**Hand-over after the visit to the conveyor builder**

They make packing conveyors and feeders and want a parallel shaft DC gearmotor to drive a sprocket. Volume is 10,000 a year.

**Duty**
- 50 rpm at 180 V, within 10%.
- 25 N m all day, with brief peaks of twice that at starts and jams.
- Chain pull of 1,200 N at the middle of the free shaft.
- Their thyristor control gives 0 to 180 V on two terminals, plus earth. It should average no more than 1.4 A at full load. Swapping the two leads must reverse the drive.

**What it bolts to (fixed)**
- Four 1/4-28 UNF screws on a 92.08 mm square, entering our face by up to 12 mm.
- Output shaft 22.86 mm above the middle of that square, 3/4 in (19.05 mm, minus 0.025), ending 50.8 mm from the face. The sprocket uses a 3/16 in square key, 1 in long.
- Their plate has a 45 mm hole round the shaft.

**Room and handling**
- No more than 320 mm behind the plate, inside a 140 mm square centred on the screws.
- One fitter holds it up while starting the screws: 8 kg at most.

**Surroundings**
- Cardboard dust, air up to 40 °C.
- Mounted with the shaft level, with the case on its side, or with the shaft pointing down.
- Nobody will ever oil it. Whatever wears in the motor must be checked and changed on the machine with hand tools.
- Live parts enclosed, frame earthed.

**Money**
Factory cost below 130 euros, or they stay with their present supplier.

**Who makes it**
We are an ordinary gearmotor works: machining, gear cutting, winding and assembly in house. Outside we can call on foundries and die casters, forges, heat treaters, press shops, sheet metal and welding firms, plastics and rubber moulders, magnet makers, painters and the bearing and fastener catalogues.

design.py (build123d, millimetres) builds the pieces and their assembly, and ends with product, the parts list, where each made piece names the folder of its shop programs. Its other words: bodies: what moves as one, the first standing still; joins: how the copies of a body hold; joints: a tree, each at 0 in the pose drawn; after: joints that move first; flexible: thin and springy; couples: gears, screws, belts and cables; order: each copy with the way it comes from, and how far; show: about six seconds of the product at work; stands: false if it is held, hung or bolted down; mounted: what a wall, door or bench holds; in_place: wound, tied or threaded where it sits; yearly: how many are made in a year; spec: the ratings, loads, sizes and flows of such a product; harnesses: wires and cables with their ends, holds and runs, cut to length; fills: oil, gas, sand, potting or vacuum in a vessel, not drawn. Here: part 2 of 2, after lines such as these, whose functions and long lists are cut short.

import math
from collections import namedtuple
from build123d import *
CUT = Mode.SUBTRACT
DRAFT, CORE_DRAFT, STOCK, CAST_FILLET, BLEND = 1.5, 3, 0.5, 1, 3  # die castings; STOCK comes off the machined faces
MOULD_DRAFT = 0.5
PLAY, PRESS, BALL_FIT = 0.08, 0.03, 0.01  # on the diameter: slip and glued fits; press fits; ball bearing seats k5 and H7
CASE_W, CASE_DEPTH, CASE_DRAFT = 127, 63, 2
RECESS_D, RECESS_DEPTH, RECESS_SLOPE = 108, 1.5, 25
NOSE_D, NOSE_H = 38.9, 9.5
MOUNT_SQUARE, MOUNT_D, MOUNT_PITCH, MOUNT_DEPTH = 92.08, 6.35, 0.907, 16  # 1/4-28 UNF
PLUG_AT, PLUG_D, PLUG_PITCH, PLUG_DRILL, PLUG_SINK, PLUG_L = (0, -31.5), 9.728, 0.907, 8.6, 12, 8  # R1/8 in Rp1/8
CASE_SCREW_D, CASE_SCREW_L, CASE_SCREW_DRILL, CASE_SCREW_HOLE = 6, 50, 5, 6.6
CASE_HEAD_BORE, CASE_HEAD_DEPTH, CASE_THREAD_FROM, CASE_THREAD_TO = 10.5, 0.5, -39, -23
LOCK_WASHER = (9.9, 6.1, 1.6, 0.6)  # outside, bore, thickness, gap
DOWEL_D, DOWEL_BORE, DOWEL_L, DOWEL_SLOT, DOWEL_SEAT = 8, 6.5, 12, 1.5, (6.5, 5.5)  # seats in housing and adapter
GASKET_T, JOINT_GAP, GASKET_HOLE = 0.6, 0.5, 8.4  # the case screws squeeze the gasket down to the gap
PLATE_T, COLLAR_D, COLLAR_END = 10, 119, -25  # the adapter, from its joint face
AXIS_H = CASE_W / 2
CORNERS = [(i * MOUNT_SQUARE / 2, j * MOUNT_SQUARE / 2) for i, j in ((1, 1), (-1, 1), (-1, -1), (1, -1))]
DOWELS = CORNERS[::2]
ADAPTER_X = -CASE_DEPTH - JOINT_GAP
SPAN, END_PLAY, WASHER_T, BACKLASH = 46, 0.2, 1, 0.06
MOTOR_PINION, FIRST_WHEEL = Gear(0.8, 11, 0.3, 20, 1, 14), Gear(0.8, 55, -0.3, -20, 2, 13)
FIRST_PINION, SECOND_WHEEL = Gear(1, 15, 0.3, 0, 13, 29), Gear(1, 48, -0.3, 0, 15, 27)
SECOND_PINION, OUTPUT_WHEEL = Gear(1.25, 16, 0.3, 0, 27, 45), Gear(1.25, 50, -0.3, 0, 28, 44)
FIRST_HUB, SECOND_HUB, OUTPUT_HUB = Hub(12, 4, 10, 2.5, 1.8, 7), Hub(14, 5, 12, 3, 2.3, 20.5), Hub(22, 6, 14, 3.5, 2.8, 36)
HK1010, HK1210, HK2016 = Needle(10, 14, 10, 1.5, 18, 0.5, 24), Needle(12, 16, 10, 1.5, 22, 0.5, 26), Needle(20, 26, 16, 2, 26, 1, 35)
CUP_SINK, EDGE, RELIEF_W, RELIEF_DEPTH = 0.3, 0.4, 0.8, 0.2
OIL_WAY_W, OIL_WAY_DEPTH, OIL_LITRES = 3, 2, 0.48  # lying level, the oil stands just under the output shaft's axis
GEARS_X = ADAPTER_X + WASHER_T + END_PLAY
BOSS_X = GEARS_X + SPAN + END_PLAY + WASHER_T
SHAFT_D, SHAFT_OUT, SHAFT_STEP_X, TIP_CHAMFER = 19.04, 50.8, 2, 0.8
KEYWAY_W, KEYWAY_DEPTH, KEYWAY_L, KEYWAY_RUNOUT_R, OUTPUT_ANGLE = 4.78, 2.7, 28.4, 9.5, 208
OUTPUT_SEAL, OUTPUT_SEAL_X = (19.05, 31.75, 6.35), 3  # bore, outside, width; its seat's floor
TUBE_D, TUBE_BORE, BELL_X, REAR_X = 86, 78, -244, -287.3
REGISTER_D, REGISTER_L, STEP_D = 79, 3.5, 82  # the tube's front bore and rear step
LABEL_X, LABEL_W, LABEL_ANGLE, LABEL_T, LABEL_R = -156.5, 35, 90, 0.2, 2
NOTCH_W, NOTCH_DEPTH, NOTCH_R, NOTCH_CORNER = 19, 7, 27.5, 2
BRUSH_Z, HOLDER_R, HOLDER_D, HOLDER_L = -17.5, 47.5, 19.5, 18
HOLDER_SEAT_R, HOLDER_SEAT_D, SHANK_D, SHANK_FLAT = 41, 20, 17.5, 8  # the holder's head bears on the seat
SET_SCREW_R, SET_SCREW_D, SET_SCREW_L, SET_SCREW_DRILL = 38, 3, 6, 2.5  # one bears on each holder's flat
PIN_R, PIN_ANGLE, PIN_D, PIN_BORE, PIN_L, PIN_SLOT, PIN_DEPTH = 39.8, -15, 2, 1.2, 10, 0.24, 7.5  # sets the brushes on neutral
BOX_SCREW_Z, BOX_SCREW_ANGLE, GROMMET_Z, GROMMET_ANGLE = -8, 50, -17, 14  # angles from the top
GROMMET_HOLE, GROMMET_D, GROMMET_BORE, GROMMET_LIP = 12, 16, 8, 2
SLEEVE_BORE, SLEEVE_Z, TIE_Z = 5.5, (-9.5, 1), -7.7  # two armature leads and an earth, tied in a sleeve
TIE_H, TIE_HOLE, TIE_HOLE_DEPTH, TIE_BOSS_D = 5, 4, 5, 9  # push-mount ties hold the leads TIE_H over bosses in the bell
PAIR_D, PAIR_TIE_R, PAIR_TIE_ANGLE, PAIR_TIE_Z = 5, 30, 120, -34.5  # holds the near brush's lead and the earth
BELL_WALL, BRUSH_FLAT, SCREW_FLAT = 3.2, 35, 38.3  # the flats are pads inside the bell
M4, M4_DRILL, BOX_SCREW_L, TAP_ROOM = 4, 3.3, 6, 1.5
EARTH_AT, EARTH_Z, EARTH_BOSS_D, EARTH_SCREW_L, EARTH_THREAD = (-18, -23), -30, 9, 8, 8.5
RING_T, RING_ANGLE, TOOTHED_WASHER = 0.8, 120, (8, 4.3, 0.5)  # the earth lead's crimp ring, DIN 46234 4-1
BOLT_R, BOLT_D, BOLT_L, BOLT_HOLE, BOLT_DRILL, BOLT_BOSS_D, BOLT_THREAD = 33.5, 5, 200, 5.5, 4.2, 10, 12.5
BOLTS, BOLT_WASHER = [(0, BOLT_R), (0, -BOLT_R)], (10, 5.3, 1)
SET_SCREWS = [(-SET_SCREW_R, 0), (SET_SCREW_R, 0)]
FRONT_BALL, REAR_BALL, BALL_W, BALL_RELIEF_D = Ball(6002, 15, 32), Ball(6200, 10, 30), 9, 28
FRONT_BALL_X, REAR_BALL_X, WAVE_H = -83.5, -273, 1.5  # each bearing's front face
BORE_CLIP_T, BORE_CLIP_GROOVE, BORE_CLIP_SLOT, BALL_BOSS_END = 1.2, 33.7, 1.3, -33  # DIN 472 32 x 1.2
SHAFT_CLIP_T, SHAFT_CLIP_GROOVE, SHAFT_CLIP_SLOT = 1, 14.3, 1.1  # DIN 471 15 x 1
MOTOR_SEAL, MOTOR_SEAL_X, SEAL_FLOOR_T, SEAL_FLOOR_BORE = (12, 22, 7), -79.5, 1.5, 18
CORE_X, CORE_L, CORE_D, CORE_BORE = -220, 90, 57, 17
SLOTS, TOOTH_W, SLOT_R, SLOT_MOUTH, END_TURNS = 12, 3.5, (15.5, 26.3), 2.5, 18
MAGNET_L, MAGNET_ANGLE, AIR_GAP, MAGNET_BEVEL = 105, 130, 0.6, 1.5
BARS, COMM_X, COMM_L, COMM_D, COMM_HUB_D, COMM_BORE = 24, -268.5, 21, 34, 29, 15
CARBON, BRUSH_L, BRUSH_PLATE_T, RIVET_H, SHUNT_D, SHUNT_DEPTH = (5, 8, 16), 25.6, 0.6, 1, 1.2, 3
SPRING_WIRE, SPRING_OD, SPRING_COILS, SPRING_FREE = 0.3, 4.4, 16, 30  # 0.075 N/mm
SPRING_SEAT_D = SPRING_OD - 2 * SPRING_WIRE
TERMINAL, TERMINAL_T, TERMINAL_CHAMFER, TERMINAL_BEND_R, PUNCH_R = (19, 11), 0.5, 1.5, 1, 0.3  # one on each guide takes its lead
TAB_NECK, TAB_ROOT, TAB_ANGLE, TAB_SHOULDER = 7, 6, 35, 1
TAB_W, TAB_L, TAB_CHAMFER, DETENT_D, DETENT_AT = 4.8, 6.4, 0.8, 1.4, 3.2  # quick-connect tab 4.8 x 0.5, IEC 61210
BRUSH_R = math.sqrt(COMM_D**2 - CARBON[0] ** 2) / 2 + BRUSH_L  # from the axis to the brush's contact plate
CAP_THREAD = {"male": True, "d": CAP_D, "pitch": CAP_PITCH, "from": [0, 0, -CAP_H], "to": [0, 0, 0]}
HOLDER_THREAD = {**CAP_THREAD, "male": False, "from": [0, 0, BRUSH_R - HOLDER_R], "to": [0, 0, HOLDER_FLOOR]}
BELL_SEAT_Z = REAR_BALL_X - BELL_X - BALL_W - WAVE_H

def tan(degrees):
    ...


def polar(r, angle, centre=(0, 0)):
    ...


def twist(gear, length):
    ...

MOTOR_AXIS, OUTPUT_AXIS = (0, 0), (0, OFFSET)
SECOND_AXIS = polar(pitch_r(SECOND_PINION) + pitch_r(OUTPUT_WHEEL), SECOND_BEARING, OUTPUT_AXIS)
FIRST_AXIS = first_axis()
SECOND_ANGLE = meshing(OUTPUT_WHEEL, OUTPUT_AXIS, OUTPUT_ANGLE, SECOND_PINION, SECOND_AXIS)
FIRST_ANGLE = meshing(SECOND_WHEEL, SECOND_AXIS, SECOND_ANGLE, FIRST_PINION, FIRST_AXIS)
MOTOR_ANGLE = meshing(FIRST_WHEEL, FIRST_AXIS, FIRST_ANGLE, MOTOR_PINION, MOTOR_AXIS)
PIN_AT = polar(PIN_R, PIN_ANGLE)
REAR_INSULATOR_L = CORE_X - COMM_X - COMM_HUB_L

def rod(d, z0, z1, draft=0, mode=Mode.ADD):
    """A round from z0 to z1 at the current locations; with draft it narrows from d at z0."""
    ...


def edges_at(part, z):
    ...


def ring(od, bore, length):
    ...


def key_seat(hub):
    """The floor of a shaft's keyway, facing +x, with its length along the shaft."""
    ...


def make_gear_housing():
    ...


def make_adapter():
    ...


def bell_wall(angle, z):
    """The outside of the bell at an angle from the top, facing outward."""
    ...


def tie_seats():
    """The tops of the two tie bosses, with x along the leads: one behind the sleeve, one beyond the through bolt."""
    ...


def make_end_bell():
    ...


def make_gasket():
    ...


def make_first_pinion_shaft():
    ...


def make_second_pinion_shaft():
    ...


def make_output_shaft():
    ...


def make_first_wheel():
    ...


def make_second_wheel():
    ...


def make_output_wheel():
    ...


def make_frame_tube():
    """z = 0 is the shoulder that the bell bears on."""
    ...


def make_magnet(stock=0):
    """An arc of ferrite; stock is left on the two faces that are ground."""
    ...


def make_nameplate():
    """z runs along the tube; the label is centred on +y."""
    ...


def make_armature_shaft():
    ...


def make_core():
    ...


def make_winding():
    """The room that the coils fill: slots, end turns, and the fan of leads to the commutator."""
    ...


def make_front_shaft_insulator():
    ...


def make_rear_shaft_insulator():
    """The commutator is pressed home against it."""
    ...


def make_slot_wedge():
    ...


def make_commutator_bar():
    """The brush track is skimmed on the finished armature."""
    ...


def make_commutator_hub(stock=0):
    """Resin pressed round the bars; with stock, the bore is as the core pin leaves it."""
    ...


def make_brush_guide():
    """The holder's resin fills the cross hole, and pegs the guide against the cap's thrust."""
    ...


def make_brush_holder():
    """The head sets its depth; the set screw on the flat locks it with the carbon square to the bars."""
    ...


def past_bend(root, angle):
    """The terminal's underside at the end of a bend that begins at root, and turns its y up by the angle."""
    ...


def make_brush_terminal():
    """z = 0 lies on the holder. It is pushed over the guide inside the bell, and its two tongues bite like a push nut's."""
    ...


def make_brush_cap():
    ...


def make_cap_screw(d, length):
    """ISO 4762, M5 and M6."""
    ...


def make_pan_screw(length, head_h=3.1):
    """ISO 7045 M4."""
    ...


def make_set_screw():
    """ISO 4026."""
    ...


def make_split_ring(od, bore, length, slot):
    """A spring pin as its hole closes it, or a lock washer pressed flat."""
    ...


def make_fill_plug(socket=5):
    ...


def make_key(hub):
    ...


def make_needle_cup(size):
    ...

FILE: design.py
def make_needles(size):
    middle, room = (size.bore + size.needle) / 2, size.width - 2 * size.wall
    with BuildPart() as part:
        Cylinder(middle + 0.25 * size.needle, room - 0.2)  # the cage
        Hole(middle - 0.2 * size.needle)
        with PolarLocations(middle, size.count):
            Cylinder(size.needle / 2 - 0.01, room - 0.4 * size.needle - 0.6)
    return Pos(Z=size.width / 2) * part.part


def make_ball_ring(size, inner):
    span = size.od - size.bore
    with BuildPart() as part:
        add(ring(size.bore + 0.32 * span, size.bore, BALL_W) if inner else ring(size.od, size.bore + 0.37 * span, BALL_W))
        with Locations((0, 0, BALL_W / 2)):
            Torus((size.od + size.bore) / 4, 0.15 * span + 0.02 * inner, mode=CUT if inner else Mode.ADD)
    return part.part


def make_thrust_washer(size):
    return ring(size.washer, size.bore + PLAY, WASHER_T)


def make_seal(bore, od, width):
    """The air side lies on z = 0; the sprung lip faces the oil, and is narrower than its shaft."""
    r, h = bore / 2, (od - bore) / 2  # the rubber jacket is 0.2 larger until its seat squeezes it
    case = [(0.93, 0), (1, 0.1), (1, 0.9), (0.93, 1), (0.76, 1), (0.72, 0.95), (0.72, 0.28)]
    lip = [(0.3, 0.28), (0.25, 0.42), (0.3, 0.56), (0.3, 0.76), (0.36, 0.8), (0.36, 0.88),
           (0.3, 0.95), (0.23, 0.95), (-0.03, 0.72), (0.205, 0.28), (0.22, 0)]
    with BuildPart() as part:
        with BuildSketch(Plane.XZ):
            with BuildLine():
                Polyline(*[(r + a * h, b * width) for a, b in case], *[(r + a * width, b * width) for a, b in lip], close=True)
            make_face()
            with Locations((r + 0.34 * width, 0.66 * width)):
                Circle(0.07 * width)  # the garter spring
            with Locations((r + 0.55 * h, 0)):
                Circle(0.1 * width, mode=CUT)  # a ring moulded into the face
        revolve(axis=Axis.Z)
    return part.part


def make_circlip(groove, thickness, band, lug, gap, hole):
    """DIN 471 with a positive band and lug, DIN 472 with negative ones."""
    r = groove / 2
    with BuildPart() as part:
        with BuildSketch():
            Circle(max(r, r + lug))
            Circle(min(r, r + lug), mode=CUT)
            Rectangle(gap + 4 * hole, groove, align=(Align.CENTER, Align.MAX), mode=Mode.INTERSECT)
            add(ring(2 * max(r, r + band), 2 * min(r, r + band), thickness).faces().sort_by(Axis.Z)[0])
            Rectangle(gap, groove, align=(Align.CENTER, Align.MAX), mode=CUT)
            across = gap / 2 + hole
            with Locations(*[(side * across, -math.sqrt((r + lug / 2) ** 2 - across**2)) for side in (-1, 1)]):
                Circle(hole / 2, mode=CUT)
        extrude(amount=thickness)
    return part.part


def make_wave_washer(od=29.6, bore=24.7, thickness=0.4):
    """3 high when free; drawn as the rear bearing squeezes it."""
    wave = (WAVE_H - thickness) / 2
    heights = {a: wave + wave * math.cos(math.radians(3 * a)) for a in range(0, 360, 10)}
    rims = [Edge.make_spline([(*polar(d / 2, a), z) for a, z in heights.items()], periodic=True) for d in (bore, od)]
    with BuildPart() as part:
        extrude(Face.make_surface_from_curves(*rims), amount=thickness, dir=(0, 0, 1))
    return part.part


def make_brush_plate():
    with BuildPart() as part:
        with BuildSketch():
            RectangleRounded(CARBON[0] + 1.5, CARBON[1] + 1.5, 1)
        extrude(amount=BRUSH_PLATE_T)
        rod(SPRING_SEAT_D - PLAY, 0, BRUSH_PLATE_T + RIVET_H)  # the rivet grips the shunt and seats the spring
        Hole(SHUNT_D / 2)
    return part.part


def make_brush_spring():
    """Drawn as the cap squeezes it: it presses a new carbon with 1.6 N, and one that has worn by 10 with 0.8 N."""
    rise = BRUSH_L - CARBON[2] - BRUSH_PLATE_T - SPRING_WIRE - 0.1
    with BuildPart() as part:
        with BuildLine():
            coil = Helix(rise / SPRING_COILS, rise, (SPRING_OD - SPRING_WIRE) / 2, center=(0, 0, BRUSH_PLATE_T + 0.05 + SPRING_WIRE / 2))
        with BuildSketch(Plane(origin=coil @ 0, z_dir=coil % 0)):
            Circle(SPRING_WIRE / 2)
        sweep(is_frenet=True)
    return part.part


def make_brush_shunt():
    with BuildPart() as part:
        rod(SHUNT_D, 0, BRUSH_L - CARBON[2] + SHUNT_DEPTH)  # the rope has slack for 10 mm of wear
    return part.part


def make_brush_carbon():
    with BuildPart() as part:
        with Locations((0, 0, BRUSH_L)):
            Box(*CARBON, align=(Align.CENTER, Align.CENTER, Align.MAX))
        chamfer(edges_at(part, BRUSH_L - CARBON[2]), 0.25)
        rod(SPRING_SEAT_D - PLAY, BRUSH_L - CARBON[2] - RIVET_H, BRUSH_L - CARBON[2])  # a neck for the spring
        add(make_brush_shunt(), mode=CUT)
        with Locations(Location((0, 0, BRUSH_R), (90, 0, 0))):
            Cylinder(COMM_D / 2, 2 * CARBON[1], mode=CUT)  # bedded in
    return part.part


def make_grommet():
    """Drawn as it sits, its flanges bent to the bell."""
    r = TUBE_D / 2 - (STOCK - GROMMET_Z) * tan(DRAFT)
    with BuildPart() as part:
        rod(GROMMET_D, GROMMET_LIP, -BELL_WALL - 2 * GROMMET_LIP)
        with Locations(Location((0, 0, -r), (90, 0, 0))):
            Cylinder(r + GROMMET_LIP, r, mode=Mode.INTERSECT)
            Cylinder(r - BELL_WALL - GROMMET_LIP, r, mode=CUT)
            add(Pos(Z=-r / 2) * ring(2 * r, 2 * (r - BELL_WALL), r), mode=CUT)
        fillet(part.edges().filter_by(lambda e: e.length > GROMMET_LIP * 2), 0.4 * GROMMET_LIP)
        rod(GROMMET_HOLE, 0, -BELL_WALL - GROMMET_LIP)
        Hole(GROMMET_BORE / 2)
    return part.part


def make_lead_sleeve():
    return Pos(Z=SLEEVE_Z[0]) * ring(GROMMET_BORE, SLEEVE_BORE, SLEEVE_Z[1] - SLEEVE_Z[0])


def make_cable_tie(bundle, width=2.5, thickness=1, head=(4.7, 5), barbs=4):
    """A push-mount tie, closed round a bundle along x, its tail cut off; the barbs are drawn as the hole squeezes them."""
    pitch = (TIE_HOLE_DEPTH - thickness) / barbs
    with BuildPart() as part:
        Box(*head, TIE_H - thickness / 2, align=(Align.CENTER, Align.CENTER, Align.MIN))
        fillet(part.edges().filter_by(Axis.Z), thickness)
        with Locations(Location((0, 0, TIE_H + bundle / 2), (0, 90, 0))):
            Cylinder(bundle / 2 + thickness, width)
            Hole(bundle / 2)
        for k in range(barbs):
            rod(TIE_HOLE + PLAY, -k * pitch, -(k + 1) * pitch, 20)
    return part.part


def make_toothed_washer(teeth=12):
    """Drawn pressed flat."""
    od, bore, thickness = TOOTHED_WASHER
    with BuildPart() as part:
        add(ring(od, bore, thickness))
        with PolarLocations(od / 2, teeth):
            Box((od - bore) / 2, thickness, od, mode=CUT)
    return part.part


def at(x, axis=MOTOR_AXIS, angle=0):
    """The place of a piece whose own z runs along one of the axes."""
    return Plane.YZ.location * Pos(axis[0], axis[1] + AXIS_H, x) * Rot(Z=angle)


FLIP = Rot(X=180)
TERMINAL_SEATS = [Plane((BELL_X + BRUSH_Z, side * (HOLDER_R - HOLDER_L), AXIS_H), (side, 0, 0), (0, -side, 0)).location for side in (-1, 1)]
EARTH_SEAT = at(BELL_X + EARTH_Z + TOOTHED_WASHER[2], EARTH_AT, RING_ANGLE)
LEAD_HOLE = at(BELL_X) * bell_wall(GROMMET_ANGLE, GROMMET_Z).location
SLEEVE_TIE, PAIR_TIE = (at(BELL_X) * seat.location for seat in tie_seats())

if __name__ == "__main__":
    first, second = at(GEARS_X, FIRST_AXIS, FIRST_ANGLE), at(GEARS_X, SECOND_AXIS, SECOND_ANGLE)
    output = at(GEARS_X, OUTPUT_AXIS, OUTPUT_ANGLE)
    small_seats = [place for axis in (FIRST_AXIS, SECOND_AXIS) for place in (at(ADAPTER_X, axis) * FLIP, at(BOSS_X, axis))]
    tail_seat, main_seat, sunk, proud = at(ADAPTER_X, OUTPUT_AXIS) * FLIP, at(BOSS_X, OUTPUT_AXIS), Pos(Z=CUP_SINK), Pos(Z=-WASHER_T)
    brushes = [Plane((BELL_X + BRUSH_Z, side * BRUSH_R, AXIS_H), x_dir=(0, 0, -side), z_dir=(0, -side, 0)).location for side in (-1, 1)]
    holder_flat_x = BELL_X + BRUSH_Z + SHANK_FLAT - (HOLDER_SEAT_R - SET_SCREW_R) * tan(MOULD_DRAFT)
    case_heads = [at(ADAPTER_X - PLATE_T + CASE_HEAD_DEPTH - LOCK_WASHER[2], p) for p in CORNERS]
    bolt_heads = [at(REAR_X + NOTCH_DEPTH - BOLT_WASHER[2], p) for p in BOLTS]
    small_cup, small_needles, small_washer = make_needle_cup(HK1010), make_needles(HK1010), make_thrust_washer(HK1010)
    magnet, wedge, bar, box_screw = make_magnet(), make_slot_wedge(), make_commutator_bar(), make_pan_screw(BOX_SCREW_L)

    assembly = Compound(children=[
        at(0) * make_gear_housing(),  # Gear housing-1
        at(ADAPTER_X - (GASKET_T - JOINT_GAP) / 2) * make_gasket(),  # Gasket-1
        at(ADAPTER_X) * make_adapter(),  # Adapter-1
        *[at(DOWEL_SEAT[0] - CASE_DEPTH - DOWEL_L, p) * make_split_ring(DOWEL_D, DOWEL_BORE, DOWEL_L, DOWEL_SLOT) for p in DOWELS],  # Dowel sleeve
        *[place * make_split_ring(*LOCK_WASHER) for place in case_heads],  # Lock washer
        *[place * FLIP * make_cap_screw(CASE_SCREW_D, CASE_SCREW_L) for place in case_heads],  # Case screw
        at(-RECESS_DEPTH - 1, PLUG_AT) * make_fill_plug(),  # Fill plug-1
        at(OUTPUT_SEAL_X + OUTPUT_SEAL[2], OUTPUT_AXIS) * FLIP * make_seal(*OUTPUT_SEAL),  # Output seal-1
        at(MOTOR_SEAL_X) * make_seal(*MOTOR_SEAL),  # Motor seal-1
        first * make_first_pinion_shaft(),  # First pinion shaft-1
        first * make_first_wheel(),  # First wheel-1
        first * key_seat(FIRST_HUB).location * make_key(FIRST_HUB),  # First key-1
        second * make_second_pinion_shaft(),  # Second pinion shaft-1
        second * make_second_wheel(),  # Second wheel-1
        second * key_seat(SECOND_HUB).location * make_key(SECOND_HUB),  # Second key-1
        output * make_output_shaft(),  # Output shaft-1
        output * make_output_wheel(),  # Output wheel-1
        output * key_seat(OUTPUT_HUB).location * make_key(OUTPUT_HUB),  # Output wheel key-1
        *[seat * sunk * small_cup for seat in small_seats],  # Small needle cup
        *[seat * sunk * small_needles for seat in small_seats],  # Small needles
        *[seat * proud * small_washer for seat in small_seats],  # Small thrust washer
        tail_seat * sunk * make_needle_cup(HK1210),  # Tail needle cup-1
        tail_seat * sunk * make_needles(HK1210),  # Tail needles-1
        tail_seat * proud * make_thrust_washer(HK1210),  # Tail thrust washer-1
        main_seat * sunk * make_needle_cup(HK2016),  # Main needle cup-1
        main_seat * sunk * make_needles(HK2016),  # Main needles-1
        main_seat * proud * make_thrust_washer(HK2016),  # Main thrust washer-1
        at(BELL_X) * make_frame_tube(),  # Frame tube-1
        *[at(CORE_X + (CORE_L - MAGNET_L) / 2, angle=a) * magnet for a in (0, 180)],  # Magnet
        at(LABEL_X) * make_nameplate(),  # Nameplate-1
        at(GEARS_X, angle=MOTOR_ANGLE) * make_armature_shaft(),  # Armature shaft-1
        at(CORE_X) * make_core(),  # Core-1
        at(CORE_X + CORE_L) * make_front_shaft_insulator(),  # Front shaft insulator-1
        at(CORE_X - REAR_INSULATOR_L) * make_rear_shaft_insulator(),  # Rear shaft insulator-1
        at(CORE_X) * make_winding(),  # Winding-1
        *[at(CORE_X, angle=360 * k / SLOTS) * wedge for k in range(SLOTS)],  # Slot wedge
        at(COMM_X) * make_commutator_hub(),  # Commutator hub-1
        *[at(COMM_X, angle=360 * k / BARS) * bar for k in range(BARS)],  # Commutator bar
        at(FRONT_BALL_X - BALL_W) * make_ball_ring(FRONT_BALL, True),  # Front bearing inner ring-1
        at(FRONT_BALL_X - BALL_W) * make_ball_ring(FRONT_BALL, False),  # Front bearing outer ring-1
        at(REAR_BALL_X - BALL_W) * make_ball_ring(REAR_BALL, True),  # Rear bearing inner ring-1
        at(REAR_BALL_X - BALL_W) * make_ball_ring(REAR_BALL, False),  # Rear bearing outer ring-1
        at(FRONT_BALL_X) * make_circlip(SHAFT_CLIP_GROOVE, SHAFT_CLIP_T, 2.2, 3.6, 3.3, 1.7),  # Shaft circlip-1
        at(FRONT_BALL_X - BALL_W - BORE_CLIP_T) * make_circlip(BORE_CLIP_GROOVE, BORE_CLIP_T, -3.2, -5.4, 6.6, 2.5),  # Bore circlip-1
        at(BELL_X + BELL_SEAT_Z) * make_wave_washer(),  # Wave washer-1
        at(BELL_X) * make_end_bell(),  # End bell-1
        at(BELL_X - REGISTER_L - PIN_DEPTH, PIN_AT) * make_split_ring(PIN_D, PIN_BORE, PIN_L, PIN_SLOT),  # Index pin-1
        *[place * ring(*BOLT_WASHER) for place in bolt_heads],  # Bolt washer
        *[place * FLIP * make_cap_screw(BOLT_D, BOLT_L) for place in bolt_heads],  # Through bolt
        *[place * make_brush_holder() for place in brushes],  # Brush holder
        *[at(holder_flat_x + SET_SCREW_L, p) * make_set_screw() for p in SET_SCREWS],  # Set screw
        *[place * make_brush_guide() for place in brushes],  # Brush guide
        *[place * make_brush_terminal() for place in TERMINAL_SEATS],  # Brush terminal
        *[place * make_brush_cap() for place in brushes],  # Brush cap
        *[place * make_brush_plate() for place in brushes],  # Brush plate
        *[place * make_brush_spring() for place in brushes],  # Brush spring
        *[place * make_brush_shunt() for place in brushes],  # Brush shunt
        *[place * make_brush_carbon() for place in brushes],  # Brush carbon
        *[at(BELL_X) * bell_wall(side * BOX_SCREW_ANGLE, BOX_SCREW_Z).location * box_screw for side in (-1, 1)],  # Conduit box screw
        LEAD_HOLE * make_grommet(),  # Grommet-1
        LEAD_HOLE * make_lead_sleeve(),  # Lead sleeve-1
        SLEEVE_TIE * make_cable_tie(GROMMET_BORE),  # Cable tie-1
        PAIR_TIE * make_cable_tie(PAIR_D),  # Lead tie-1
        EARTH_SEAT * FLIP * make_toothed_washer(),  # Toothed washer-1
        EARTH_SEAT * Pos(Z=RING_T) * make_pan_screw(EARTH_SCREW_L),  # Earth screw-1
    ])


def made(folder, material, finish):
    return {"folder": folder, "material": material, "finish": finish}


def bought(name, material, finish, grams, **more):
    return {"bought": name, "material": material, "finish": finish, "grams": grams, **more}


def copies(name, count):
    return [f"{name}-{k + 1}" for k in range(count)]


def point(x, axis=MOTOR_AXIS):
    return [x, axis[0], axis[1] + AXIS_H]


def put(names, way, travel, **more):
    return {"put": [names] if isinstance(names, str) else names, "from": list(way), "travel": travel, **more}


def hinge(name, body, axis):
    return {"name": name, "type": "hinge", "on": "frame", "moves": body, "at": point(GEARS_X, axis), "axis": [1, 0, 0]}


def mesh(drive, follows, pinion, gear, between):
    return {"follows": follows, "drive": drive, "ratio": -pinion.teeth / gear.teeth, "between": between}


def needle_bearing(name, size, cup_grams, needle_grams):
    sold_as = f"drawn cup needle bearing HK{size.bore}{size.width}, {size.bore} x {size.od} x {size.width}"
    washer = f"thrust washer AS{size.bore}{size.washer}, {size.bore} x {size.washer} x {WASHER_T}, hardened steel"
    return {
        f"{name} needle cup": bought(sold_as, "case-hardened sheet steel", "bright steel", cup_grams),
        f"{name} needles": bought(sold_as, "bearing steel 100Cr6 needles in a steel cage", "bright steel", needle_grams),
        f"{name} thrust washer": bought(washer, "hardened steel", "steel", size.bore / 4)}


def ball_bearing(name, size):
    """Sealed and greased for life."""
    return {f"{name} bearing {side} ring": {"bought": f"BEARING {size.number}"} for side in ("inner", "outer")}


def bell_point(r, angle, z):
    return point(BELL_X + z, polar(r, angle))


def flag(k):
    """A crimped flag receptacle on a brush terminal's tab; its lead leaves toward the bell's floor, away from the armature."""
    tip = TERMINAL_SEATS[k - 1] * past_bend(Pos(Y=TAB_ROOT), TAB_ANGLE) * Pos(0, TAB_SHOULDER + TAB_L, TERMINAL_T / 2)
    return {"on": f"Brush terminal-{k}", "by": f"flag {TAB_W}", "at": list(tip.position), "out": list(tip.y_axis.direction),
            "exit": list(REAR), "after": f"Brush terminal-{k}"}


def hold(by, axis):
    return {"by": by, "at": list(axis.position), "along": list(axis.direction)}


PAINT, GEAR_STEEL = "#262326 paint", "case-hardening steel 16MnCr5"
BRUSH = f"motor carbon brush 5 x 8 x 16, with shunt, plate and spring {SPRING_WIRE} x {SPRING_OD}, free length {SPRING_FREE}"
TIE = f"push-mount cable tie 2.5 x 100 for a blind hole of {TIE_HOLE} mm, PA46, 150 C, 80 N"
FRONT, REAR, NEAR, FAR = (1, 0, 0), (-1, 0, 0), (0, -1, 0), (0, 1, 0)
BAR_COPIES, WEDGE_COPIES = copies("Commutator bar", BARS), copies("Slot wedge", SLOTS)
INSULATORS = ["Front shaft insulator-1", "Rear shaft insulator-1"]
BRUSH_PARTS = ("Brush plate", "Brush spring", "Brush shunt", "Brush carbon")
CLUSTERS = [("First", "First pinion shaft", "First key", FIRST_ANGLE),
            ("Second", "Second pinion shaft", "Second key", SECOND_ANGLE),
            ("Output", "Output shaft", "Output wheel key", OUTPUT_ANGLE)]
OUTPUT_TORQUE, OVERHUNG_LOAD, RATIO = 28.2, 1400, 50
LEAD_WIRE = "AWG18 XLPE 600 V"  # UL 3173 motor lead, 125 C; no silicone, whose vapour wears the brushes of a closed motor
LEAD_AMPS = 1.7  # rms: 1.2 A from a thyristor control, form factor 1.4

product = {
    "name": "Parallel shaft DC gearmotor",
    "yearly": 10000,
    "pieces": {
        "Gear housing": made("gear_housing", "aluminium A380", PAINT),
        "Adapter": made("adapter", "aluminium A380", PAINT),
        "End bell": made("end_bell", "aluminium A380", PAINT),
        "Gasket": made("gasket", "kraft paper", "black"),  # the impregnated, oil-proof gasket grade
        "First pinion shaft": made("first_pinion_shaft", GEAR_STEEL, "steel"),
        "Second pinion shaft": made("second_pinion_shaft", GEAR_STEEL, "steel"),
        "Output shaft": made("output_shaft", GEAR_STEEL, "bright steel"),
        "First wheel": made("first_wheel", GEAR_STEEL, "steel"),
        "Second wheel": made("second_wheel", GEAR_STEEL, "steel"),
        "Output wheel": made("output_wheel", GEAR_STEEL, "steel"),
        "Frame tube": made("frame_tube", "mild steel S235", PAINT),
        "Magnet": made("magnet", "ceramic ferrite magnet", "dark grey"),  # remanence 0.39 T
        "Nameplate": made("nameplate", "polyester film", "white plastic"),
        "Armature shaft": made("armature_shaft", "alloy steel 42CrMo4", "steel"),
        "Core": made("core", "electrical steel M400-50A", "steel"),
        "Front shaft insulator": made("front_shaft_insulator", "filament-wound GRP", "#d8c890 plastic"),
        "Rear shaft insulator": made("rear_shaft_insulator", "filament-wound GRP", "#d8c890 plastic"),
        "Winding": made("winding", "copper winding", "copper"),
        "Slot wedge": made("slot_wedge", "pultruded GRP", "#d8c890 plastic"),
        "Commutator hub": made("commutator_hub", "bakelite", "#5a3420 plastic"),
        "Commutator bar": made("commutator_bar", "copper ETP", "copper"),
        "Brush guide": made("brush_guide", "brass C260", "brass"),
        "Brush terminal": {**made("brush_terminal", "phosphor bronze", "tinned"), "flexible": True},
        "Brush holder": {**made("brush_holder", "bakelite", "black plastic"), "threads": [HOLDER_THREAD]},
        "Brush cap": {**made("brush_cap", "bakelite", "black plastic"), "threads": [CAP_THREAD]},
        **needle_bearing("Small", HK1010, 2.25, 1.84),
        **needle_bearing("Tail", HK1210, 2.53, 2.07),
        **needle_bearing("Main", HK2016, 10.45, 8.55),
        **ball_bearing("Front", FRONT_BALL),
        **ball_bearing("Rear", REAR_BALL),
        "Output seal": bought("rotary shaft seal 3/4 x 1 1/4 x 1/4 in, type A, nbr", "rubber", "black rubber", 7),
        "Motor seal": bought("rotary shaft seal 12 x 22 x 7, type A, nbr", "rubber", "black rubber", 4.1),
        "First key": bought("parallel key DIN6885 A 4 x 4 x 10, steel C45", "steel C45", "bright steel", 1.2),
        "Second key": bought("parallel key DIN6885 A 5 x 5 x 12, steel C45", "steel C45", "bright steel", 2.1),
        "Output wheel key": bought("parallel key DIN6885 A 6 x 6 x 14, steel C45", "steel C45", "bright steel", 3.6),
        "Shaft circlip": bought("shaft circlip DIN 471 15 x 1, groove 14.3 x 1.1", "spring steel", "blackened spring steel", 0.7, flexible=True),
        "Bore circlip": bought("bore circlip DIN 472 32 x 1.2, groove 33.7 x 1.3", "spring steel", "blackened spring steel", 2.3, flexible=True),
        "Wave washer": bought("wave spring washer for bearing 6200, 29.6 x 24.7 x 0.4, 45 N", "spring steel", "bright steel", 0.7, flexible=True),
        "Dowel sleeve": bought("slotted spring pin ISO 13337 8 x 12, light duty", "spring steel", "blackened spring steel", 1.5, flexible=True),
        "Index pin": bought("slotted spring pin ISO 8752 2 x 10, heavy duty, 2.82 kN", "spring steel", "oiled spring steel", 0.15, flexible=True),
        "Fill plug": bought("taper screw plug DIN906 R1/8, steel, hexagon socket 5", "mild steel S235", "blackened steel", 3.6, threads=[
            {"male": True, "d": PLUG_D, "pitch": PLUG_PITCH, "taper": "1:16", "from": [0, 0, 0], "to": [0, 0, -PLUG_L]}]),
        "Case screw": {"bought": f"ISO4762 M{CASE_SCREW_D}x{CASE_SCREW_L}", "finish": "blackened steel"},
        "Lock washer": bought("spring lock washer M6, DIN 7980, square section, 6.1 x 9.9 x 1.6", "spring steel", "blackened spring steel", 0.6),
        "Set screw": {"bought": f"ISO4026 M{SET_SCREW_D}x{SET_SCREW_L}", "finish": "blackened steel"},
        "Through bolt": bought(f"motor through bolt M{BOLT_D} x {BOLT_L}, socket head, class 8.8", "bolt steel 23MnB4", "blackened steel", 33, threads=[
            {"male": True, "d": BOLT_D, "pitch": 0.8, "from": [0, 0, 20 - BOLT_L], "to": [0, 0, -BOLT_L]}]),
        "Bolt washer": {"bought": f"ISO7089 M{BOLT_D}", "finish": "blackened steel"},
        "Conduit box screw": {"bought": f"ISO7045 M{M4}x{BOX_SCREW_L}", "finish": "blackened steel"},
        "Earth screw": {"bought": f"ISO7045 M{M4}x{EARTH_SCREW_L}"},
        "Toothed washer": bought("serrated lock washer DIN 6798 A 4.3", "spring steel", "zinc steel", 0.15),
        "Grommet": bought("rubber grommet for a 12 mm hole, 12 x 8, 3 mm panel, EPDM, 120 C", "rubber EPDM", "black rubber", 1.03, flexible=True),
        "Lead sleeve": bought(f"EPDM tubing {SLEEVE_BORE} x {GROMMET_BORE}, 120 C, cut to length", "rubber EPDM", "black rubber", 0.3),
        "Cable tie": bought(f"{TIE}, closed round the sleeve", "pa46", "natural white nylon", 0.3, flexible=True),
        "Lead tie": bought(f"{TIE}, closed round two leads", "pa46", "natural white nylon", 0.2, flexible=True),
        "Brush plate": bought(BRUSH, "brass", "brass", 0.3),
        "Brush spring": bought(BRUSH, "spring steel", "steel", 0.11, flexible=True),
        "Brush shunt": bought(BRUSH, "copper rope", "copper", 0.12),
        "Brush carbon": bought(BRUSH, "carbon graphite", "black", 1.1),
    },
    "bodies": {
        "frame": ["Gear housing-1"],  # the needles roll, the thrust washers float, and the carbons feed 10 as they wear
        "armature": ["Armature shaft-1", "Core-1", "Winding-1", "Commutator hub-1", *BAR_COPIES, *WEDGE_COPIES,
                     *INSULATORS, "Front bearing inner ring-1", "Rear bearing inner ring-1", "Shaft circlip-1"],
        "first cluster": ["First pinion shaft-1", "First wheel-1", "First key-1"],
        "second cluster": ["Second pinion shaft-1", "Second wheel-1", "Second key-1"],
        "output": ["Output shaft-1", "Output wheel-1", "Output wheel key-1"],
    },
    "joins": [
        *[[f"{name} wheel-1", f"{shaft}-1", "press"] for name, shaft, _, _ in CLUSTERS],
        *[[name, "Gear housing-1", "press"] for name in ("Small needle cup-2", "Small needle cup-4", "Main needle cup-1", "Output seal-1")],
        *[[name, casting, "press"] for name in copies("Dowel sleeve", 2) for casting in ("Gear housing-1", "Adapter-1")],
        *[[name, "Adapter-1", "press"] for name in ("Small needle cup-1", "Small needle cup-3", "Tail needle cup-1", "Motor seal-1")],
        *[[name, "Armature shaft-1", "press"] for name in ("Core-1", "Commutator hub-1", "Front bearing inner ring-1", "Rear bearing inner ring-1")],
        *[[name, "Frame tube-1", "glue"] for name in ("Nameplate-1", *copies("Magnet", 2))],
        *[[name, "Core-1", "glue"] for name in ("Winding-1", *WEDGE_COPIES)],  # bonded by the impregnating varnish
        *[[name, other, "glue"] for name in INSULATORS for other in ("Armature shaft-1", "Winding-1")],  # by the same varnish
        *[["Commutator hub-1", name, "overmould"] for name in BAR_COPIES],
        *[["Winding-1", name, "weld"] for name in BAR_COPIES],  # resistance fused
        *[[f"Brush holder-{k}", f"Brush guide-{k}", "overmould"] for k in (1, 2)],
        *[[f"Brush terminal-{k}", f"Brush guide-{k}", "clamp"] for k in (1, 2)],
        *[[name, "End bell-1", "glue"] for name in copies("Set screw", 2)],  # thread locker
        *[[name, "Gear housing-1", "glue"] for name in copies("Case screw", 4)],  # thread locker
        *[[name, "Adapter-1", "glue"] for name in copies("Through bolt", 2)],  # thread locker
        ["Index pin-1", "End bell-1", "press"],
        ["Grommet-1", "End bell-1", "snap"],
        ["Lead sleeve-1", "Grommet-1", "press"],  # the leads swell the sleeve
        ["Cable tie-1", "Lead sleeve-1", "tie"],
        *[[name, "End bell-1", "press"] for name in ("Cable tie-1", "Lead tie-1")],  # barbed pegs
    ],
    "joints": [
        hinge("motor", "armature", MOTOR_AXIS),
        hinge("first", "first cluster", FIRST_AXIS),
        hinge("second", "second cluster", SECOND_AXIS),
        hinge("shaft", "output", OUTPUT_AXIS),
    ],
    "couples": [
        mesh("motor", "first", MOTOR_PINION, FIRST_WHEEL, ["First wheel-1", "Armature shaft-1"]),
        mesh("first", "second", FIRST_PINION, SECOND_WHEEL, ["Second wheel-1", "First pinion shaft-1"]),
        mesh("second", "shaft", SECOND_PINION, OUTPUT_WHEEL, ["Output wheel-1", "Second pinion shaft-1"]),
    ],

    "harnesses": [{
        "name": "Motor leads",
        "after": "Toothed washer-1",  # the plain ends are threaded out through the sleeve while the bell is still empty
        "ends": {
            "a1": flag(1),
            "a2": flag(2),
            "pe": {"on": "Toothed washer-1", "by": f"ring M{M4}", "at": list(EARTH_SEAT.position), "out": list(EARTH_SEAT.x_axis.direction),
                   "row": list(FRONT)},
            "supply": {"by": "open", "at": point(-93, (70, -59)), "out": list(REAR), "row": list(FAR), "pitch": 4}},  # to the control, 180 V DC
        "holds": {
            "sleeve": hold("Lead sleeve-1", (LEAD_HOLE * Pos(Z=TIE_Z)).z_axis),
            "tie": hold("Lead tie-1", (PAIR_TIE * Pos(Z=TIE_H + PAIR_D / 2)).x_axis)},
        "runs": [
            ["sleeve", 31, "tie"],  # between the through bolt and the commutator
            ["tie", 21, "a1"],
            ["tie", 52, bell_point(27, 175, -36), "pe"],  # behind the holder, with the most slack, so that a pull parts it last
            ["sleeve", 42, bell_point(28, 62, -24), bell_point(30, 45, -31), "a2"],
            {"via": ["sleeve", 315, bell_point(57, 76, -17), bell_point(49, 48, -26), bell_point(49, 20, -37), bell_point(52, -20, -39),
                     bell_point(72, -42, -30), bell_point(82, -46, 0), "supply"], "dressed": True}],
        "wires": [
            ["A1", "supply.1", "a1.1", f"{LEAD_WIRE} red", LEAD_AMPS],
            ["A2", "supply.2", "a2.1", f"{LEAD_WIRE} black", LEAD_AMPS],
            ["PE", "supply.3", "pe.1", f"{LEAD_WIRE} green-yellow"]],
    }],
    "order": [
        {"group": "commutator", "steps": [{"put": BAR_COPIES}, put("Commutator hub-1", REAR, 25)]},  # moulded round the bars
        {"group": "armature", "steps": [
            {"put": ["Armature shaft-1"]},
            put("Core-1", REAR, 170),
            put("Front shaft insulator-1", FRONT, 90),
            put("Rear shaft insulator-1", REAR, 70),
            put("@commutator", REAR, 40),
            {"put": ["Winding-1"], "in_place": "wound"},
            put(WEDGE_COPIES, FRONT, 180),  # then it is varnished, skimmed on the commutator and balanced
            put(["Rear bearing inner ring-1", "Rear bearing outer ring-1"], REAR, 15),
            put("Bore circlip-1", FRONT, 50),  # it hangs on the shaft until the bearing is in the adapter
            put(["Front bearing inner ring-1", "Front bearing outer ring-1"], FRONT, 50),
            put("Shaft circlip-1", FRONT, 40)]},
        {"group": "field", "steps": [
            {"put": ["Frame tube-1"]},
            put(copies("Magnet", 2), FRONT, 140),  # set from the notch, and magnetised once the glue has cured
            put("Nameplate-1", (0, 0, 1), 20)]},
        *[{"group": f"holder {k}", "steps": [{"put": [f"Brush guide-{k}"]}, put(f"Brush holder-{k}", way, 30)]}  # moulded round the guide
          for k, way in ((1, NEAR), (2, FAR))],
        {"group": "bell", "steps": [
            {"put": ["End bell-1"]},
            put(["Cable tie-1", "Lead tie-1"], FRONT, 45),  # left loose until the leads are dressed
            *[put(name, (-tan(DRAFT), *polar(1, 90 - GROMMET_ANGLE)), 15) for name in ("Grommet-1", "Lead sleeve-1")],
            put("Toothed washer-1", FRONT, 40),
            put("Earth screw-1", FRONT, 40),
            put("@holder 1", NEAR, 40),
            put("@holder 2", FAR, 40),
            put(copies("Set screw", 2), FRONT, 15),
            put("Index pin-1", FRONT, 15),
            put("Brush terminal-1", FAR, 15),
            put("Brush terminal-2", NEAR, 15),
            put("Wave washer-1", FRONT, 45)]},
        *[{"group": name.lower(), "steps": [{"put": [f"{shaft}-1"]}, put(f"{key}-1", (0, *polar(1, angle)), 15), put(f"{name} wheel-1", REAR, 60)]}
          for name, shaft, key, angle in CLUSTERS],
        {"group": "housing", "steps": [
            {"put": ["Gear housing-1"]},
            put(["Main needle cup-1", "Main needles-1"], REAR, 70),
            *[put([f"Small needle cup-{k}", f"Small needles-{k}"], REAR, 70) for k in (2, 4)],
            put(copies("Dowel sleeve", 2), REAR, 15)]},
        {"put": ["Adapter-1"]},
        put(["Tail needle cup-1", "Tail needles-1"], FRONT, 15),
        *[put([f"Small needle cup-{k}", f"Small needles-{k}"], FRONT, 15) for k in (1, 3)],
        put("Motor seal-1", FRONT, 20),
        put("@armature", REAR, 60),  # the pinion sleeved; bent pliers reach the bore circlip between boss and winding
        put("@field", REAR, 200),
        put("@bell", REAR, 50),
        put(copies("Bolt washer", 2), REAR, 10),
        put(copies("Through bolt", 2), REAR, 205),
        *[put([f"{part}-{k}" for part in BRUSH_PARTS], way, 40) for k, way in ((1, NEAR), (2, FAR))],
        put("Brush cap-1", NEAR, 10),
        put("Brush cap-2", FAR, 10),
        *[put(f"Conduit box screw-{k}", (-tan(DRAFT), *polar(1, 90 - side * BOX_SCREW_ANGLE)), 10) for k, side in ((1, -1), (2, 1))],
        put(["Small thrust washer-1", "Small thrust washer-3", "Tail thrust washer-1"], FRONT, 20),
        put("@first", FRONT, 30, lead=360 / twist(FIRST_WHEEL, 1), at=point(0, FIRST_AXIS)),
        put("@second", FRONT, 75),
        put("@output", FRONT, 75),
        put(["Small thrust washer-2", "Small thrust washer-4", "Main thrust washer-1"], FRONT, 75),
        put("Gasket-1", FRONT, 120),
        put("@housing", FRONT, 125),
        put(copies("Lock washer", 4), REAR, 20),
        put(copies("Case screw", 4), REAR, 55),
        put("Output seal-1", FRONT, 55),
        put("Fill plug-1", FRONT, 20),  # with thread sealant, after the oil has gone in with the shaft upright
    ],
    "show": [{"move": {"motor": 360 * RATIO}, "seconds": 6, "steady": True}],
    "fills": [{"in": "Gear housing-1", "of": "mineral oil", "litres": OIL_LITRES}],
    "stands": False,
    "mounted": ["Gear housing-1"],
    "spec": {
        "size": [SHAFT_OUT - REAR_X, CASE_W, CASE_W], "grams": 7000, "volts": 180, "watts": 216,  # its control has the fuse and the current limit
        "mates": [["Output shaft-1", "keyed shaft 3/4 in"], ["Gear housing-1", "1/4-28"], ["Gear housing-1", f"holes {MOUNT_SQUARE}"]],
        "work": [{"drive": "motor", "by": "motor", "out": "shaft", "newtons": OUTPUT_TORQUE * 1000, "rated": 710}],
        "loads": [
            {"joint": "shaft", "newton_metres": OUTPUT_TORQUE},
            {"on": "Output shaft-1", "newtons": OVERHUNG_LOAD, "way": [0, 0, -1], "at": point((NOSE_H + SHAFT_OUT) / 2, OUTPUT_AXIS)}],
    },
}
